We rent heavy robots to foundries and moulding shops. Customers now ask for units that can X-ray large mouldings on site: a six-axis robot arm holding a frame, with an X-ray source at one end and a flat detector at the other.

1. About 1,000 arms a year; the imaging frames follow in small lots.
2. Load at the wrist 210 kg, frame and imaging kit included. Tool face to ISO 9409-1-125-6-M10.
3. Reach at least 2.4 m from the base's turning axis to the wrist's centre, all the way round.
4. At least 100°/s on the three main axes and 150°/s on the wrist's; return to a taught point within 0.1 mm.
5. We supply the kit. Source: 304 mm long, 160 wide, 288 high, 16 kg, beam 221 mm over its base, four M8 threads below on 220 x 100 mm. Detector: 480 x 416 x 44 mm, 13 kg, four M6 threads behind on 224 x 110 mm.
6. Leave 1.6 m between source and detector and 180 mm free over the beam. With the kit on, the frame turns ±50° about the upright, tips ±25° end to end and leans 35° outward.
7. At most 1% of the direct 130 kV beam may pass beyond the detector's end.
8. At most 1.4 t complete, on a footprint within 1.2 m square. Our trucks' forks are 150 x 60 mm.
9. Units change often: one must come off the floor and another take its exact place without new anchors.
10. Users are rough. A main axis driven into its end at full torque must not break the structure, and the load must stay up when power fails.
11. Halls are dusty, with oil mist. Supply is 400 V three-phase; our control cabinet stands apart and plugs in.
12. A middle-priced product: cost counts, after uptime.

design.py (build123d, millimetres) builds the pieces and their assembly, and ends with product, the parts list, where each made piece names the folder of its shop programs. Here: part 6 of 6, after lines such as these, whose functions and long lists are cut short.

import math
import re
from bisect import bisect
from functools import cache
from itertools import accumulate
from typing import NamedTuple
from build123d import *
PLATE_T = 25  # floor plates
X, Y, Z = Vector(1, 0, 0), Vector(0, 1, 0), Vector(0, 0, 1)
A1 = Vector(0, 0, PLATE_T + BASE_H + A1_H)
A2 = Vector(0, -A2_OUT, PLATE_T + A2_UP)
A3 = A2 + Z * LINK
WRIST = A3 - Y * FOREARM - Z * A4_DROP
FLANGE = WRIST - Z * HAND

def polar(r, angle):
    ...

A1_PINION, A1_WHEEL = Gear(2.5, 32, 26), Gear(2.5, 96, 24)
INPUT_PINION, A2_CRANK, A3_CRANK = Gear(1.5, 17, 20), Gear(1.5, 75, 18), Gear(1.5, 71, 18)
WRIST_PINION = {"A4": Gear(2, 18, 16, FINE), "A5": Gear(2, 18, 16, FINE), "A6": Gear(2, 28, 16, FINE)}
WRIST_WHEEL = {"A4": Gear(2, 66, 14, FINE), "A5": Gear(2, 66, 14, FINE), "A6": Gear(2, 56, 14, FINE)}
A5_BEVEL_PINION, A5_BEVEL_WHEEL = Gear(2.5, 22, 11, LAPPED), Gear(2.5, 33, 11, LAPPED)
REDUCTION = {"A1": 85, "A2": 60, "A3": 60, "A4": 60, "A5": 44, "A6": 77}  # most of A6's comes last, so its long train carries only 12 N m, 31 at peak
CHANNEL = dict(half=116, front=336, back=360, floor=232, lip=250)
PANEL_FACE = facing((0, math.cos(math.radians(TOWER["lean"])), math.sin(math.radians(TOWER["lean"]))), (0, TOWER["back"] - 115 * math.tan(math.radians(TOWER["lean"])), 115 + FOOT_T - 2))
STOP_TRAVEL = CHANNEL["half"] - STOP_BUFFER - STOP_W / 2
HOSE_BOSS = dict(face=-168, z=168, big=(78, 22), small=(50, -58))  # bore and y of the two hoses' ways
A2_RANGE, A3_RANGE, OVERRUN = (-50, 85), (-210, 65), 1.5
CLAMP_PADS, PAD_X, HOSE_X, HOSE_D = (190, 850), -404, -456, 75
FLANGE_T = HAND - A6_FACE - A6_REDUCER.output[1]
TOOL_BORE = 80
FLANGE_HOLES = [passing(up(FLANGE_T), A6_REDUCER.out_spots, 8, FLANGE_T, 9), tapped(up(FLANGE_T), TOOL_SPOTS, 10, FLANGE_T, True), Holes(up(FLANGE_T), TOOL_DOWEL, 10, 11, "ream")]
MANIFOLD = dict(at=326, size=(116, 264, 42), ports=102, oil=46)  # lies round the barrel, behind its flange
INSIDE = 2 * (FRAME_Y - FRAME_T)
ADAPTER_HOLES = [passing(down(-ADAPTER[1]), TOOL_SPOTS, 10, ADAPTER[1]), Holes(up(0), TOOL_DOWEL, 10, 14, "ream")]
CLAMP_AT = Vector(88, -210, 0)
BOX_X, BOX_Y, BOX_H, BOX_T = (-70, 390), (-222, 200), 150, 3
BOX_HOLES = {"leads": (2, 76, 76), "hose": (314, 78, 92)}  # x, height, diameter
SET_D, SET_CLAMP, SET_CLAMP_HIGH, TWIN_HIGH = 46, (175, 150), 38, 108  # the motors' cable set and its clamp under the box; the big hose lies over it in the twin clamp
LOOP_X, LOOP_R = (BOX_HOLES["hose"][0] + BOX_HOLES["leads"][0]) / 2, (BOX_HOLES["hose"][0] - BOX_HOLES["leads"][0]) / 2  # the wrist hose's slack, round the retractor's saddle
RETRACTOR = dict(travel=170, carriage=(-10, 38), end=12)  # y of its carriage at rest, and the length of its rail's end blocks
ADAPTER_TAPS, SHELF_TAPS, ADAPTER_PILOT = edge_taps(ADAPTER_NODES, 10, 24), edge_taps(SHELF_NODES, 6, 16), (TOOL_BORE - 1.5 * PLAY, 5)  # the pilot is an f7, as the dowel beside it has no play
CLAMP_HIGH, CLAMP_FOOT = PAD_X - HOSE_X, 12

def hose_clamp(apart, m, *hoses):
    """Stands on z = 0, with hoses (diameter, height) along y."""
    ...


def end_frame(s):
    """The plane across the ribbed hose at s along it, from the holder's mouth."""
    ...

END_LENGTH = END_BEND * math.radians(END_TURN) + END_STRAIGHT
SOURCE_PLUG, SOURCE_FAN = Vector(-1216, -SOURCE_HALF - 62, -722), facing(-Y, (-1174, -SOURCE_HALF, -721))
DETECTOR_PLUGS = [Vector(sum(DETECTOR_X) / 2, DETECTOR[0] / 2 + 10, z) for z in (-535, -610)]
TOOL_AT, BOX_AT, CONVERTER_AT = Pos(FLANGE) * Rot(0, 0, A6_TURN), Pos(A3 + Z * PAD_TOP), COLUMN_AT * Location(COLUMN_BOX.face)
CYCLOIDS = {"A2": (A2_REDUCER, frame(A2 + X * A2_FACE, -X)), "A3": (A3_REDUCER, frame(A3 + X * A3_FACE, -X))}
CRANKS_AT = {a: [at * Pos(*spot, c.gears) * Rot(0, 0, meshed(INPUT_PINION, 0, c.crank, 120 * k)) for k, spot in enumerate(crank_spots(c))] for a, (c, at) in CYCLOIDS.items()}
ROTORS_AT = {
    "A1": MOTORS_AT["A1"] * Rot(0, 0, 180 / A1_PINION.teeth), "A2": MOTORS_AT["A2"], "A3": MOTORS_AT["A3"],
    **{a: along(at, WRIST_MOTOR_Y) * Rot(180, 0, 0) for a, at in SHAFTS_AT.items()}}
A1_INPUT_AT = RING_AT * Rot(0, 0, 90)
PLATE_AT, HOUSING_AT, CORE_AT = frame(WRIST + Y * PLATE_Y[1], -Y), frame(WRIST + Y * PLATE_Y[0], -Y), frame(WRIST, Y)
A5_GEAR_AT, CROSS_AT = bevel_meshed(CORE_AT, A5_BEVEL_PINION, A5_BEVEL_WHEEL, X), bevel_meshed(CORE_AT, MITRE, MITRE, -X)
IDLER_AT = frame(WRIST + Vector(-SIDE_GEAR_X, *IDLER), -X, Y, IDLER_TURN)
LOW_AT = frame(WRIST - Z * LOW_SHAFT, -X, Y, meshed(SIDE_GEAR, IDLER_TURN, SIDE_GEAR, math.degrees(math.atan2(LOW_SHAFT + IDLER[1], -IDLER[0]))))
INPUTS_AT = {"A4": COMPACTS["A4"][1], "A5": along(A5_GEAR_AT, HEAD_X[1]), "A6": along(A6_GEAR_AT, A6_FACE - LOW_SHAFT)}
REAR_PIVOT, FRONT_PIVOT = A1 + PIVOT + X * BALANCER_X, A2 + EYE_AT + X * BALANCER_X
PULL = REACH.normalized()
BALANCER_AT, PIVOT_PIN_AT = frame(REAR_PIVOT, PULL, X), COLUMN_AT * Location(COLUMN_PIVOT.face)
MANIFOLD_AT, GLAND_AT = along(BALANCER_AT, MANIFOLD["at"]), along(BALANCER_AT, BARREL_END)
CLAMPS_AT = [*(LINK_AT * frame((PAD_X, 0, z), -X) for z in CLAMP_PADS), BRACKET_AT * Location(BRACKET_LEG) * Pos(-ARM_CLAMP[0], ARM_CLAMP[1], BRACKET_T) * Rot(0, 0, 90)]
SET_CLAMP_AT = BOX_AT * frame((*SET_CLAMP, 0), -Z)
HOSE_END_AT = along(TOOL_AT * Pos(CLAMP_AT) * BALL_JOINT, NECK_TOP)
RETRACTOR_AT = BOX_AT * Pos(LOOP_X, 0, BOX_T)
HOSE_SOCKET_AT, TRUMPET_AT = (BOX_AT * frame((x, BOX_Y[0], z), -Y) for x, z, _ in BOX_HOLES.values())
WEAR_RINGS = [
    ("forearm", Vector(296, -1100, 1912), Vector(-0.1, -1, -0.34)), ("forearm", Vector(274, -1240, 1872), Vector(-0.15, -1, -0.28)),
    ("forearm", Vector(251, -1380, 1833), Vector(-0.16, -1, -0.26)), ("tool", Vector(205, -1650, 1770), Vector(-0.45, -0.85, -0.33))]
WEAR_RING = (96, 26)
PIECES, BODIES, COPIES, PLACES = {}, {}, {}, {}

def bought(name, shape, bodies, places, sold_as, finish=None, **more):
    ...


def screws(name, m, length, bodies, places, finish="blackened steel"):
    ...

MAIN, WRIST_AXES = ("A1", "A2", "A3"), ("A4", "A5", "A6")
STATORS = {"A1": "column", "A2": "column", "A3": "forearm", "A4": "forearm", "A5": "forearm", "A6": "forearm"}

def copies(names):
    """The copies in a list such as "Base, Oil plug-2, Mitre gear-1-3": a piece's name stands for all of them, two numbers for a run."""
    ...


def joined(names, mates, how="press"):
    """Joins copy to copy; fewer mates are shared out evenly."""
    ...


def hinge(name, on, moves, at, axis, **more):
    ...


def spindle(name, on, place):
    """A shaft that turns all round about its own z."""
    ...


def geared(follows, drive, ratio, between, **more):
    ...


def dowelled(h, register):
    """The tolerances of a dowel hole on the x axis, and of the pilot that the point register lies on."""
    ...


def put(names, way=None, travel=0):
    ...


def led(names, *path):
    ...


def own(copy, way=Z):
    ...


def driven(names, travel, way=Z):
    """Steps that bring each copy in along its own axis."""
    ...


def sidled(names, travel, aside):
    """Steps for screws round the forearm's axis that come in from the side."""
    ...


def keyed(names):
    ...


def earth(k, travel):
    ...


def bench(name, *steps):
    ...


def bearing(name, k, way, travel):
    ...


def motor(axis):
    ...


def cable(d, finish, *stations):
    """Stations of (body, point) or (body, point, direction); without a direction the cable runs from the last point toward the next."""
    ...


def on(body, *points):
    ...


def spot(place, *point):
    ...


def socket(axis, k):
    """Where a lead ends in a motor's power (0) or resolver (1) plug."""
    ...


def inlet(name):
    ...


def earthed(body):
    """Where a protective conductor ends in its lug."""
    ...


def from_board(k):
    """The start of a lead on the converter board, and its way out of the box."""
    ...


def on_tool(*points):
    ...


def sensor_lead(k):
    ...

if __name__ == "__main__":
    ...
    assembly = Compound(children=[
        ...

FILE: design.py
        *bought("Hose clamp", hose_clamp(52, 8, (HOSE_D, CLAMP_HIGH)), "link", CLAMPS_AT[:2], "hose clamp NW70", "black plastic", material="PA6"),  # Hose clamp
        *bought("Twin clamp", hose_clamp(52, 8, (SET_D, SET_CLAMP_HIGH), (HOSE_D, TWIN_HIGH)), "forearm", CLAMPS_AT[2], "stacked hose clamps NW70 and NW36", "black plastic", material="PA6"),  # Twin clamp
        *screws("Clamp screw", 8, 20, ["link"] * 4 + ["forearm"] * 2, [at * Pos(u, 0, CLAMP_FOOT) for at in CLAMPS_AT for u in (-52, 52)]),  # Clamp screw
    ])

    HOSE, POWER, SIGNAL, LEAD_GREY, EARTH = "black plastic", "black rubber", "#202020 rubber", "#6d7072 rubber", "#7fae2f rubber"
    BIG, SMALL = (A1 + Vector(0, y, HOSE_BOSS["z"]) for _, y in (HOSE_BOSS["big"], HOSE_BOSS["small"]))
    SET_START, SET_END, ARM_END = SMALL - X * 70, spot(SET_CLAMP_AT, 0, -50, SET_CLAMP_HIGH), spot(CLAMPS_AT[2], 0, -30, TWIN_HIGH)
    ARM_WAY = -Plane(CLAMPS_AT[2]).y_dir
    SPLICE, COWL_IN, BOX_IN, DROP = Vector(20, -15, 560), Vector(150, -175, 610), spot(HOSE_SOCKET_AT, 0, 0, -8), CLAMP_AT - Z * 30
    A3_WAY = [on("forearm", (235, -80, 1960), (330, -130, 1850 + 30 * s)) for s in (-1, 1)]
    LOW_WAY = lambda x: on("forearm", (185, -40, 1930), (180, 45, 1760), (x + 65, 45, 1620))
    LEAD_WAY = [(-235, -192), (-318, -168), (-480, -152), (-635, -149), (-800, -208), (-968, -268), (-1040, -400), (-1130, -520), (-1250, -590)]  # behind the front frame, over its spacers
    wrist_drive = {a: -WRIST_WHEEL[a].teeth / WRIST_PINION[a].teeth for a in WRIST_AXES}
    product = {
        "name": "X-ray inspection robot", "yearly": 1000, "pieces": PIECES, "bodies": BODIES,  # the arm's number; the carrier is made in small lots
        "stands": False, "mounted": copies("Floor plate, Anchor"),  # the anchors go on for 170 into the concrete, bonded
        "joins": [
            *joined("Locating pin", "Floor plate-1, Floor plate-3"), *joined("Channel buffer", "Base", "glue"), *joined("Dog buffer", "Stop dog"),
            *joined("Tower dowel", "Base"), *joined("Block dowel", "Stop cover"),
            *joined("Cable tube", "A1 reducer carrier"), *joined("Tube seal, Pivot pin", "Column"), *joined("Motor shaft seal", "Main motor case-1-2"),
            *joined("Big hose sleeve, Small hose sleeve", "Column"), *joined("Standoff", "Converter box"), *joined("Cable entry", "Converter box", "snap"),
            *joined("Pivot bearing inner", "Pivot pin"), *joined("Pivot bearing outer", "Cylinder eye"), *joined("Barrel", "Cylinder eye", "weld"), *joined("Rod seal, Rod bush, Rod wiper", "Gland"),
            *joined("Piston seal", "Piston rod"),  # stretched into its groove
            *joined("Eye bearing outer, Eye seal", "Rod eye"), *joined("Eye bearing inner", "Eye pin"), *joined("Eye pin", "Link arm"),
            *joined("A3 pinion seal", "Forearm"), *joined("A3 bearing inner", "A3 pinion"), *joined("Shaft stub", "Wrist shaft", "weld"),
            *joined("Coupling", "A4 pinion, A5 pinion, A6 pinion"), *joined("Pinion bearing inner", "A4 pinion, A5 pinion, A6 pinion"),
            *joined("Pinion bearing outer, Pinion seal, Wrist dowel, Diamond pin", "Bearing plate"), *joined("A4 wheel", "A4 reducer input"),
            *joined("A5 wheel, A5 bevel pinion, Quill bearing inner, Shaft bush, Needle bush", "A5 tube"), *joined("A6 wheel, Tail bearing inner", "A6 shaft"),
            *joined("Mitre gear", "A6 shaft, Cross shaft, A6 reducer input"), *joined("Side gear", "Cross shaft"), *joined("Cross bearing inner", "Cross shaft"),
            *joined("Cheek bearing inner", "Trunnion"), *joined("Cheek bearing outer, Cheek seal, Cross bearing outer-3-4, Idler pin, Cap dowel", "Swivel"),
            *joined("Idler bearing outer", "Idler gear"), *joined("Flange dowel", "Tool flange"), *joined("Truss dowel", "Flange adapter"), *joined("Flange collar", "Tool flange", "clamp"),
            *joined("Arm socket, Tube block", "Hose arm"), *joined("Holder sleeve", "Sensor holder, Winged holder"), *joined("Trumpet, Hose socket", "Hose box", "snap"),
            *joined("Detector window, Detector bumper", "Detector", "glue"),  # bonded by the detector's maker
            *joined("Lead sheet", "Beam stop", "glue"), *joined("Hose clip", "Ribbed hose end", "clamp"),
            *joined("Ribbed hose end", "Hose holder")],  # the holder's split shell closes round its ribs
        "tolerances": {
            "Tool flange": dowelled(FLANGE_HOLES[2], (TOOL_BORE / 2, 0, FLANGE_T - 4)), "Flange adapter": dowelled(ADAPTER_HOLES[1], (ADAPTER_PILOT[0] / 2, 0, ADAPTER_PILOT[1] / 2)),
            "together": [["Base", "Stop cover"], ["Stop cover", "A1 gauge block"], ["Flange adapter", "Truss frame"]]},
        # The joints of bearing plate, trunnion and side cover are closed with flange sealant
        # The ranges are the bare arm's. With the truss and the hose on its flange the controller keeps A4 within 30, A5 from -40 to 10 and A6 within 60 degrees,
        # for which the retractor's 340 of hose is enough
        "joints": [
            hinge("A1", "frame", "column", A1, Z, range=[-185, 185]), hinge("A2", "column", "link", A2, X, range=A2_RANGE), hinge("A3", "link", "forearm", A3, X, range=A3_RANGE),
            hinge("A4", "forearm", "wrist", WRIST, Y, range=[-350, 350]), hinge("A5", "wrist", "swivel", WRIST, X, range=[-215, 35]), hinge("A6", "swivel", "tool", FLANGE, Z, range=[-350, 350]),
            {"name": "trailing stop", "type": "slide", "on": "frame", "moves": "trailing stop", "at": [0, CHANNEL["front"], PLATE_T + CHANNEL["lip"]], "axis": X, "range": [-STOP_TRAVEL, STOP_TRAVEL], "holds_by": "load"},  # it lies where the column's dog last pushed it
            {"name": "retractor", "type": "slide", "on": "forearm", "moves": "saddle", "at": RETRACTOR_AT.position, "axis": Y, "range": [-RETRACTOR["travel"], 0], "holds_by": "load"},  # the hose draws it against its spring
            hinge("balancer", "column", "cylinder", REAR_PIVOT, X), {"name": "stroke", "type": "slide", "on": "cylinder", "moves": "rod", "at": MANIFOLD_AT.position, "axis": PULL, "range": [-6, 274]},
            *(spindle(f"{a} rotor", STATORS[a], at) for a, at in ROTORS_AT.items()), spindle("A1 input", "column", A1_INPUT_AT),
            *(spindle(f"{a} crank {k + 1}", STATORS[a], at) for a, places in CRANKS_AT.items() for k, at in enumerate(places)),
            *(spindle(f"{a} input", body, INPUTS_AT[a]) for a, body in zip(WRIST_AXES, ("forearm", "wrist", "swivel"))),
            spindle("A5 tube", "wrist", CORE_AT), spindle("A6 shaft", "wrist", CORE_AT), spindle("cross shaft", "wrist", CROSS_AT), spindle("idler", "swivel", IDLER_AT), spindle("low shaft", "swivel", LOW_AT)],
        "loops": [{"between": ["rod", "link"], "at": FRONT_PIVOT, "axis": X}],
        "stops": [{"joint": "trailing stop", "at": s * STOP_TRAVEL, "between": ["Trailing stop-1", buffer]} for s, buffer in zip((1, -1), COPIES["Channel buffer"])]
        + [{"joint": "retractor", "at": end, "between": ["Retractor saddle-1", "Retractor rail-1"]} for end in (-RETRACTOR["travel"], 0)],
        # The wrist is a differential: the A5 and A6 rotors also turn with A4, and the A6 train with A5. Each couple names its own axis only
        "couples": [
            geared("A1 input", "A1", REDUCTION["A1"], "A1 reducer input, A1 reducer case", unit=True), geared("A1 rotor", "A1 input", A1_WHEEL.teeth / A1_PINION.teeth, "A1 pinion, A1 wheel"),
            *(c for a, (size, _) in CYCLOIDS.items() for c in (
                geared(f"{a} crank 1", a, REDUCTION[a] * (-1 if a == "A2" else 1), f"{a} reducer crank-1, {a} reducer {'case' if a == 'A2' else 'carrier'}", unit=True),
                geared(f"{a} rotor", f"{a} crank 1", -size.crank.teeth / INPUT_PINION.teeth, f"{a} pinion, {a} reducer crank-1"),
                *(geared(f"{a} crank {k}", f"{a} rotor", -INPUT_PINION.teeth / size.crank.teeth, f"{a} reducer crank-{k}, {a} pinion") for k in (2, 3)))),
            *(geared(f"{a} input", a, REDUCTION[a] * (-1 if a == "A5" else 1), f"{a} reducer input, {a} reducer output", unit=True) for a in WRIST_AXES),
            geared("A4 rotor", "A4 input", wrist_drive["A4"], "A4 pinion, A4 wheel"),
            geared("A5 tube", "A5 input", -A5_BEVEL_WHEEL.teeth / A5_BEVEL_PINION.teeth, "A5 bevel pinion, A5 bevel wheel"), geared("A5 rotor", "A5 tube", -wrist_drive["A5"], "A5 pinion, A5 wheel"),
            geared("low shaft", "A6 input", -1, "Mitre gear-3, Mitre gear-4"), geared("idler", "low shaft", -1, "Idler gear, Side gear-2"), geared("cross shaft", "idler", -1, "Side gear-1, Idler gear"),
            geared("A6 shaft", "cross shaft", -1, "Mitre gear-1, Mitre gear-2"), geared("A6 rotor", "A6 shaft", -wrist_drive["A6"], "A6 pinion, A6 wheel")],
        # Ratings stay within the reducer's limit and the motor's torque through the gearing at 85 per cent. The 210 kg payload includes the carrier.
        # A2 shares its load with the balancer, which gives up to 6800 N m at 110 bar upright and 171 bar at full stroke.
        "drives": [
            {"joint": a, "by": copies(motor(a))[1::3], "rated": rated, "peak": peak, "speed": speed, "brake": True, **more} for a, rated, peak, speed, more in (
                ("A1", 4700, 10000, 120, {}), ("A2", 5800, 14000, 115, {}), ("A3", 5200, 12000, 112, {}),
                ("A4", 1300, 3300, 180, {}), ("A5", 1350, 3300, 170, {"with": "A4"}), ("A6", 800, 2000, 220, {"with": "A5"}))],  # A6 turns with A4 too
        "tools": [{"on": "Tool flange-1", "at": FLANGE, "payload_kg": 210}],
        # The controller stands in its own cabinet; its two cables end at the receptacles in the base. Its stop button cuts the drives and closes the brakes.
        # Motor receptacle: six servo drives, 400 V, 18 A (50 A peak) for A1 to A3 and 7 A (20 A peak) for A4 to A6, and six brake outputs, 24 V 1.2 A.
        #   The trunk rises through A1 and divides in the column: one lead each to A1 and A2 (4 x 4 + 2 x 1 mm2), the cable set through the link to A3 (the same) and A4 to A6 (4 x 1.5 + 2 x 1 mm2).
        # Data receptacle: 24 V 0.3 A and the serial line of the converter board, which excites and reads the six resolvers and the motors' temperature sensors.
        # Earth: 10 mm2 from the cabinet to a screw of its own on the base, and in the trunk and the cable set to one each on column, link and forearm.
        # Motion sensors: 24 V 0.1 A and signals, through the floor hose, the column, the big hose, the hose box and the wrist hose.
        # X-ray source (24 V 5 A, door interlock) and detector (24 V 1 A, network): trailing leads from the imaging cabinet.
        "cables": [
            cable(34, POWER, inlet("motor"), ("frame", (-8, 130, 150), -Y), ("frame", (-12, 0, 270), Z), ("column", (-12, 0, 470), Z), ("column", SPLICE)),  # its loose leads twist over 0.7 m
            cable(8, SIGNAL, *from_board(3), *on("column", (-15, 230, 752), (0, 70, 730), (10, 40, 600)), ("column", (14, 30, 470), -Z), ("frame", (14, 30, 250), -Z), ("frame", (40, 150, 140), Y), (*inlet("data")[:2], Y)),
            cable(6, EARTH, ("frame", (-200, 900, 3), -Y), ("frame", (-150, 460, 40)), earthed("frame")), cable(6, EARTH, ("column", SPLICE), *on("column", (104, 50, 560), (106, 200, 530), (105, 240, 475)), earthed("column")),
            cable(6, EARTH, ("link", (-298, -350, 1720), Z), ("link", (-288, -340, 1775)), earthed("link")), cable(6, EARTH, ("forearm", SET_END, Y), ("forearm", (180, -125, 1940)), earthed("forearm")),
            cable(HOSE_D, HOSE, ("frame", (300, 1100, 38), -Y), ("frame", (308, 560, 95)), *on("column", (316, 250, 260), (315, 50, 420), (258, -140, 580)), ("column", COWL_IN, -X)),
            cable(16, SIGNAL, ("column", COWL_IN, -X), *on("column", (75, -110, 605), (58, -35, 600), (-10, 15, 595)), ("column", BIG - X * 70, -X)),
            cable(13, POWER, ("column", SPLICE), *on("column", (0, -25, 620)), socket("A1", 0)),
            cable(13, POWER, ("column", SPLICE), *on("column", (90, -110, 650), (215, -170, 745)), socket("A2", 0)),
            cable(7, SIGNAL, *from_board(6), *on("column", (45, 230, 752), (60, 60, 725), (66, 20, 670)), socket("A1", 1)),
            cable(7, SIGNAL, *from_board(5), *on("column", (25, 230, 752), (50, 40, 740), (70, -90, 680), (205, -170, 685)), socket("A2", 1)),
            *(cable(7, SIGNAL, *from_board(k), *on("column", (-60 + 8 * k, 230, 752), (-45 + 8 * k, 50, 735), (-20 + 6 * k, -30, 620)), ("column", SET_START, -X)) for k in (0, 1, 2, 4)),
            cable(SET_D, HOSE, ("column", SPLICE), ("column", SET_START - X * 30, -X), ("column", SMALL + X * (HOSE_BOSS["face"] - 10), -X), *on("column", (-280, -150, 485), (-300, -310, 515)),
                  *(("link", (-298, -350, z), Z) for z in (690, 900, 1660)), *on("link", (-360, -350, 1775), (-425, -370, 1870)), ("forearm", (-440, -530, 1925), (0, -1, 0.1)), ("forearm", (-435, -690, 1935), -Y),
                  ("forearm", (-290, -835, 1950), X), ("forearm", spot(CLAMPS_AT[2], 0, 0, SET_CLAMP_HIGH), ARM_WAY), ("forearm", (35, -711, SET_END.Z), X), ("forearm", (SET_END.X, -570, SET_END.Z), Y), ("forearm", SET_END, Y)),
            *(cable(d, finish, ("forearm", SET_END, Y), *way, socket(axis, k)) for k, finish in enumerate((POWER, SIGNAL)) for axis, d, way in (
                ("A3", (13, 7)[k], A3_WAY[k]), ("A4", (10, 7)[k], LOW_WAY(socket("A4", k)[1].X)), ("A5", (10, 7)[k], LOW_WAY(socket("A5", k)[1].X)), ("A6", (10, 7)[k], on("forearm", (170, -30, 1955), (130, 40, socket("A6", k)[1].Z))))),
            cable(HOSE_D, HOSE, ("column", BIG - X * 70, -X), ("column", BIG + X * (HOSE_BOSS["face"] - 10), -X), ("column", (-370, -100, 490)), ("link", (HOSE_X, -290, 640)),
                  *(("link", spot(at, 0, 0, CLAMP_HIGH), Z) for at in CLAMPS_AT[:2]), ("link", (-495, -370, 1725), (-0.3, -0.4, 0.9)), ("link", (-515, -535, 1855), (0.1, -1, 0.2)),
                  ("forearm", (-475, -865, 1825), (0.1, -1, 0.2)), ("forearm", (-300, -1020, 1910), (1, 0.1, 0.2)), ("forearm", (-165, -930, 1940), (0.5, 0.9, 0.2)),  # its loop reaches forward, so that A3 bends it gently
                  ("forearm", spot(CLAMPS_AT[2], 0, 0, TWIN_HIGH), ARM_WAY), ("forearm", ARM_END, ARM_WAY)),
            *(cable(6, "white rubber", ("forearm", ARM_END + Vector(8 * s, -6 * s, 20), ARM_WAY), ("forearm", (-40 + 8 * s, -715, 2015)), ("forearm", BOX_IN + Vector(6 * s, -36, -34)), ("forearm", BOX_IN + Vector(6 * s, 10, -16), Y)) for s in (1, -1)),
            cable(HOSE_D, "#232321 plastic", ("forearm", BOX_IN, Y), *(("saddle", spot(RETRACTOR_AT, *polar(LOOP_R, 180 - a), BOX_HOLES["leads"][1] - BOX_T), (*polar(1, 90 - a), 0)) for a in (0, 90, 180)),
                  ("forearm", spot(TRUMPET_AT, 0, 0, 20), -Y), *WEAR_RINGS, ("tool", (HOSE_END_AT * Location(end_frame(END_LENGTH + 1))).position, -Plane(HOSE_END_AT * Location(end_frame(END_LENGTH))).z_dir)),
            *(cable(WEAR_RING[0], "#34342f plastic", *((body, at + way.normalized() * s * WEAR_RING[1] / 2, way) for s in (-1, 1))) for body, at, way in WEAR_RINGS),
            cable(5, LEAD_GREY, ("tool", spot(TOOL_AT, DROP - X * 16), -Z), *on_tool((-20, -150, -172), (-155, -92, -214), *((x, 4 - INSIDE / 2, z) for x, z in LEAD_WAY), (-1280, -100, -690), (-1275, -127, -880), (-1245, -127, -915)), sensor_lead(0)),
            cable(5, LEAD_GREY, ("tool", spot(TOOL_AT, DROP + X * 10), -Z), *on_tool((85, -170, -195), (40, -140, -294), (-25, -130, -326), (-112, -127, -262), (-85, -127, -208), (-30, -127, -180)), sensor_lead(1)),
            cable(14, POWER, ("tool", spot(TOOL_AT, SOURCE_PLUG), -Y), *on_tool((-1222, -180, -755), (-1220, -195, -840)), ("frame", (-1100, -1800, 420)), ("frame", (-900, -1400, 8)), ("frame", (-150, -660, 8), (1, 0.3, 0))),
            *(cable(6, finish, ("tool", spot(TOOL_AT, mouth), Y), *on_tool((mouth.X + dx / 3, 290, mouth.Z - 60), (mouth.X + dx, 280, -1000)), ("frame", (870 + dx, -1200, 40)), ("frame", (900 + dx, -800, 4), Y))
              for mouth, finish, dx in zip(DETECTOR_PLUGS, ("#cfd0cc rubber", "#9fc4c0 rubber"), (-110, 10)))],
        "order": [
            put("Floor plate"), put("Anchor", Z, 100), put("Anchor washer", Z, 60), put("Anchor nut", Z, 60), put("Locating pin", Z, 60),
            bench("panel", put("Connector panel"), *driven("Motor receptacle, Data receptacle", 60), *driven("Receptacle screw", 60), *driven("Receptacle nut, Lock nut", 60, -Z)),
            bench("A1 reducer", put("A1 reducer carrier, A1 reducer case, A1 reducer input"), put("Cable tube", -Z, 260), put("A1 wheel", Z, 120), *driven("A1 wheel screw", 120), put("A1 O-ring", Z, 120), *driven("Drain plug-1", 40)),
            bench("column", put("Column"), put("Tube seal", -Z, 80), put("@A1 reducer", -Z, 260), put("Stop dog", -Z, 60), put("Dog buffer", -Y, 80), *driven("A1 case screw, Dog screw", 170),
                  *driven("Oil plug-1-2", 500), *driven("Big hose sleeve, Small hose sleeve", 60), *earth(2, 500)),
            bench("stand", put("Base"), put("Channel buffer", Z, 120), put("Trailing stop", Z, 120), put("Tower dowel", Z, 40), put("Stop cover", Z, 40), *driven("Stop cover screw", 40),
                  put("Block dowel", Z, 40), put("A1 gauge block", Z, 40), *driven("A1 block screw", 40), put("@column", Z, 300),
                  *driven("A1 carrier screw", 300), put("@panel", PANEL_FACE.z_dir, 100), *driven("Panel screw", 100), *driven("Zero gauge-1", 50), *earth(1, 100)),
            put("@stand", Z, 100), put("Base washer", Z, 40), *driven("Base bolt", 80),
            bench("A2 reducer", put("A2 reducer carrier, A2 reducer case, A2 reducer crank"), put("A2 O-ring", -X, 120), put("A2 carrier O-ring", X, 30)),
            bench("A3 reducer", put("A3 reducer carrier, A3 reducer case, A3 reducer crank"), put("A3 O-ring", -X, 120), put("A3 carrier O-ring", X, 30)),
            bench("link", put("Link arm"), put("@A2 reducer", X, 200), *driven("A2 case screw", 100), put("@A3 reducer", X, 250), *driven("A3 case screw", 200), *driven("A2 buffer", 60), *driven("Oil plug-5-6", 200),
                  put("Hose clamp", -X, 60), *driven("Clamp screw-1-4", 120), *earth(3, 200)),
            put("@link", -X, 700), *driven("A2 carrier screw, Oil plug-3-4, Zero gauge-2", 300),
            *(step for k, a in enumerate(MAIN, 1) for step in (
                bench(f"{a} pinion", put(f"{a} pinion"), *keyed(f"Pinion key-{k}"), *[bearing("A3 bearing", 1, -X, 160)] * (a == "A3")),
                bench(f"{a} motor", put(motor(a)), *(driven(f"Motor shaft seal-{k}", 40) if a != "A3" else []), *driven(f"Main motor O-ring-{k}", 40), put(f"@{a} pinion", own(f"{a} pinion-1"), 60), *driven(f"Main hub screw-{k}", 30)))),
            put("@A1 motor", Z, 600), *driven("Main motor screw-1-4", 500), put("@A2 motor", X, 500), *driven("Main motor screw-5-8", 300),
            bench("converter", put("Converter box"), put("Standoff", Z, 80), put("Cable entry", -Y, 40)), put("@converter", Z, 200), *driven("Converter box screw", 200),
            put("Converter board", Z, 200), put("Pillar", Z, 200), put("Converter lid", Z, 200), *driven("Converter lid screw", 200),
            bench("piston", put("Piston rod"), put("Guide band", -PULL, 40), put("Piston seal", -PULL, 40)),
            bench("gland", put("Gland"), put("Rod bush", PULL, 60), put("Rod seal", -PULL, 60), put("Rod wiper", PULL, 30), put("Barrel seal", -PULL, 30)),
            bench("rod eye", put("Rod eye"), bearing("Eye bearing", 1, -X, 60), *driven("Eye seal", 30), *driven("Eye collar, Grease nipple-2", 30)),
            bench("manifold", put("Manifold"), put("Port seal", PULL, 20)),  # its seals go in after the eye is welded on, with the manifold slid back
            bench("balancer", put("Barrel"), put("@manifold", -PULL, 330), put("Cylinder eye", -PULL, 40), put("@piston", PULL, 340), put("@gland", PULL, 220), *driven("Gland screw", 220),
                  *(led(f"Accumulator-{k}", -PULL * 16, own("Manifold-1", Y) * way * 150) for k, way in ((1, 1), (2, -1))), *driven("Pressure gauge, Filling valve, Rupture plug, Breather, Grease nipple-1", 60),
                  put("@rod eye", PULL, 60), *driven("Rod eye screw", 30), bearing("Pivot bearing", 1, X, 60), put("Eye circlip", X, 40)),
            put("Pivot pin", -X, 300), {**put("@balancer", -X, 400), "turn": {"at": REAR_PIVOT, "axis": X, "angle": 14}}, put("Pivot circlip", -X, 200), put("Eye pin", -X, 300), *driven("Eye pin screw", 60),
            bench("forearm", put("Forearm"), put("A3 pinion seal", X, 300), *driven("A3 buffer", 60), *earth(4, 60)),
            put("@forearm", X, 500), put("A3 carrier washer", X, 400), *driven("A3 carrier screw", 400), *driven("Zero gauge-3", 60),
            put("Motor plate", X, 200), *driven("Motor plate screw", 200), put("@A3 motor", X, 600), *driven("Main motor screw-9-12", 300),
            *(bench(name, put(f"Cross shaft-{k}"), bearing("Cross bearing", 2 * k - 1, X, 60), bearing("Cross bearing", 2 * k, -X, 60), *keyed(f"Gear key-{5 + 2 * k}-{6 + 2 * k}")) for k, name in ((1, "cross shaft"), (2, "low shaft"))),
            bench("A6 shaft", put("A6 shaft"), *keyed("Gear key-5"), put("Mitre gear-1", -Y, 40), put("Shaft shim-1", Y, 400), bearing("Thrust bearing", 1, Y, 400)),
            bench("A5 tube", put("A5 tube"), put("Shaft bush", -Y, 100), put("Needle bush", -Y, 40), bearing("Quill bearing", 1, -Y, 60), bearing("Quill bearing", 2, Y, 150)),
            bench("quill", put("Quill"), put("Quill shim-1", Y, 240), put("@A5 tube", Y, 240), put("Quill shim-2", Y, 140), *keyed("Gear key-3"), put("A5 bevel pinion", -Y, 50), put("@A6 shaft", -Y, 400)),
            *(bench(f"{a} reducer", put(f"{a} reducer case, {a} reducer output, {a} reducer input"), put(f"{a} O-ring", way, 60), *(put(shim, way, 50) for shim in behind), *keyed(feather), put(gear, way, 50),
                    *[put("End washer", way, 30), put("End screw", way, 40)] * (a == "A5"))
              for a, feather, gear, way, *behind in (("A4", "Gear key-1", "A4 wheel", Y), ("A5", "Bevel key", "A5 bevel wheel", -X, "Wheel shim"), ("A6", "Gear key-2", "Mitre gear-4", Z, "Mitre shim"))),
            bench("housing", put("Wrist housing"), put("@A4 reducer", -Y, 80), *driven("A4 case screw, Oil plug-7", 80), put("Neck O-ring", -Y, 30),
                  put("A4 gauge block", -Y, 80), *driven("A4 block screw, Zero gauge-4", 80)),
            bench("idler", put("Idler gear"), bearing("Idler bearing", 1, -X, 30)),

            # Hubs and inner rings go on warm; where one is pressed, its shaft's other end lies open and is backed up
            bench("bearing plate", put("Bearing plate"), *(bearing("Pinion bearing", k, Y, 100) for k in (1, 3, 5)), put("A4 pinion, A5 pinion, A6 pinion", -Y, 130),
                  put("Bearing spacer", Y, 100), *(bearing("Pinion bearing", k, Y, 100) for k in (2, 4, 6)), put("Pinion circlip", Y, 100), put("Plate circlip", Y, 100), put("Pinion seal", Y, 60),
                  put("Wrist dowel-1", Y, 60), put("Wrist dowel-2, Diamond pin", -Y, 100), *keyed("Shaft key-1-3"), put("Coupling", Y, 60)),
            bench("wrist", put("Wrist body"), put("@quill", Y, 300), put("@housing", Y, 180), *sidled("Neck washer", 10, 200), *sidled("Neck screw", 30, 200),  # tightened with a short key on a torque wrench
                  led("Gear key-4", X * 10, Y * 100), put("A5 wheel", Y, 80), bearing("Thrust bearing", 2, Y, 60), put("Shaft shim-2", Y, 60), led("Gear key-6", X * 10, Y * 100), put("A6 wheel", Y, 60),
                  bearing("Tail bearing", 1, Y, 30), put("@bearing plate", Y, 100)),
            put("@wrist", -Y, 120), *driven("Wrist bolt", 500),
            bench("swivel", put("Swivel"), put("Cross shim-3", -X, 100), put("Mitre gear-3", -Z, 100), put("@low shaft", -X, 140), put("Cross shim-4", -X, 60), put("Cross circlip-2", -X, 60),
                  put("@A6 reducer", -Z, 80), *driven("A6 case screw", 80), put("Tool flange", -Z, 40), *driven("Flange screw", 60), *driven("Drain plug-2-3, Zero gauge-6", 300), put("Cap dowel", X, 30)),
            bench("trunnion", put("Trunnion"), put("Cross shim-1", -X, 100), put("@cross shaft", -X, 140), put("Cross shim-2", -X, 60), put("Cross circlip-1", -X, 60), put("Mitre gear-2", X, 40)),
            put("@swivel", -Z, 300), put("@trunnion", -X, 140), *driven("Trunnion screw", 120), put("Cheek seal", -X, 60), bearing("Cheek bearing", 1, -X, 60), put("Cheek circlip", -X, 60),
            put("Idler pin", -X, 60), put("Side gear", -X, 40), put("@idler", -X, 40), put("Gear washer", -X, 40), *driven("Gear screw", 40), put("Side cover", -X, 40), *driven("Side cover screw", 60),
            put("@A5 reducer", X, 140), *driven("A5 case screw", 120), put("Wrist cap", X, 40), *driven("Cap screw, Cap rim screw", 80), *driven("Oil plug-8, Zero gauge-5", 100),
            *(step for k, a in enumerate(WRIST_AXES) for step in (
                bench(f"{a} drive shaft", put(f"Wrist shaft-{k + 1}"), *driven(f"Shaft stub-{2 * k + 1}-{2 * k + 2}", 40, -Z), *keyed(f"Shaft key-{2 * k + 4}-{2 * k + 5}")),
                bench(f"{a} motor", put(motor(a)), *driven(f"Wrist motor O-ring-{k + 1}", 40), put(f"@{a} drive shaft", -Y, 60), *driven(f"Wrist hub screw-{k + 1}", 30)),
                put(f"@{a} motor", Y, 1300), *driven(f"Wrist motor screw-{4 * k + 1}-{4 * k + 4}", 600))),
            bench("hose box", put("Hose box"), put("Trumpet", -Y, 40), put("Hose socket", Y, 40), put("Set clamp", -Z, 30), *driven("Set clamp screw", 80), put("Set clamp nut", Z, 30),
                  put("Retractor rail, Retractor saddle", Z, 200), *driven("Retractor screw", 40)),
            put("@hose box", Z, 200), *driven("Hose box screw", 200), put("Box bar", Z, 100), *driven("Box bar screw", 60),
            put("Hose box lid", Z, 200), *driven("Box lid screw", 60), bench("bracket", put("Hose bracket"), *driven("Twin clamp", 40), *driven("Clamp screw-5-6", 120)), put("@bracket", -X, 300), *driven("Bracket screw", 60),
            bench("hose holder", put("Hose holder"), put("Ribbed hose end", own("Ribbed hose end-1"), 60), *driven("Hose clip", 60), put("Tube block", -X, 40), *driven("Tube block screw, Tube block stud", 140), *driven("Stud nut", 60)),
            put("Flange collar", -Z, 100), *driven("Collar screw", 60), put("Flange dowel", -Z, 60),
            bench("adapter", put("Flange adapter"), *driven("Truss dowel", 30)), bench("beam stop", put("Beam stop"), put("Lead sheet", own("Detector back-1", -Z), 40)),
            bench("source", put("Source shelf"), put("X-ray source, Source window, Source panel, Source plug", Z, 40), *driven("Source screw", 60)),
            bench("detector", put("Detector back"), put("Detector arm", own("Detector back-1"), 40), *driven("Back screw", 60), put("Detector, Detector window", own("Detector back-1", -Z), 40), *driven("Detector screw, Detector bumper", 60),
                  put("Shield spider", own("Detector back-1"), 40), *driven("Spider screw", 60), put("@beam stop", own("Detector back-1"), 40), *driven("Beam stop screw", 60)),
            bench("braces", put("Brace bar-1-2"), put("Cross brace-1", own("Cross brace-1"), 40), *driven("Brace screw-1-4", 40)),
            bench("more braces", put("Brace bar-3-4"), put("Cross brace-2", own("Cross brace-2"), 40), *driven("Brace screw-5-8", 40)),
            bench("truss", put("Truss frame-2"), put("Spacer-2-11", own("Spacer-1"), 40), *(put(name, own("Spacer-1"), 400) for name in ("@adapter", "@braces", "@more braces", "@source", "@detector")),
                  put("Truss frame-1", own("Spacer-1"), 400), *driven("Shelf screw", 60), *driven("Truss washer-2-19, Truss washer-21-38", 400), *driven("Truss bolt-2-17, Truss bolt-19-34, Slot bolt", 400)),
            *(bench(f"holder {k}", put(name), *driven(f"Holder sleeve-{2 * k - 1}-{2 * k}", 30)) for k, name in enumerate(copies("Sensor holder, Winged holder"), 1)),
            put("@truss", -Z, 100), *driven("Adapter screw", 400), put("Spacer-1", -Z, 60), *driven("Truss washer-1, Truss washer-20", 60), *driven("Truss bolt-1, Truss bolt-18", 60),
            *(put(f"@holder {k}", own("Winged holder-1"), 30) for k in (1, 2, 3)),
            *driven("Holder screw, Nest screw", 40), *driven("Motion sensor", 20), *driven("Sensor screw", 30),
            put("Arm socket", own("Hose arm-1", -Z), 60), *driven("Socket screw", 60), put("Hose arm", own("Hose arm-1", -Z), 60), put("@hose holder", own("Hose arm-1", -Z), 200)],
        "show": [
            {"move": {"A1": -35, "A2": 40, "A3": -35, "A5": -5}, "seconds": 1.4}, {"move": {"A4": 12, "A6": 45}, "seconds": 1}, {"move": {"A4": -12, "A5": -30, "A6": -45}, "seconds": 1.4},
            {"move": {"A1": 30, "A2": -30, "A3": 22, "A4": 0, "A5": -15, "A6": 0}, "seconds": 1.6}, {"move": {"A1": 0, "A2": 0, "A3": 0, "A5": 0}, "seconds": 1}],
        # The arm's 1070 kg, and an estimate of 70 kg for floor plates and hose fittings and 90 kg for the carrier.
        "spec": {"grams": 1230000, "volts": 400, "mates": [["Tool flange-1", "PCD 125"]], "loads": [{"in": "Barrel-1", "bar": 250}],
                 "flows": [{"of": "oil", "bar": 250, "in": spot(BALANCER_AT, 23, 0, MANIFOLD["at"]), "out": spot(MANIFOLD_AT, 0, MANIFOLD["ports"], -20), "bore": 4}]},  # from the balancer's rod side into an accumulator
    }
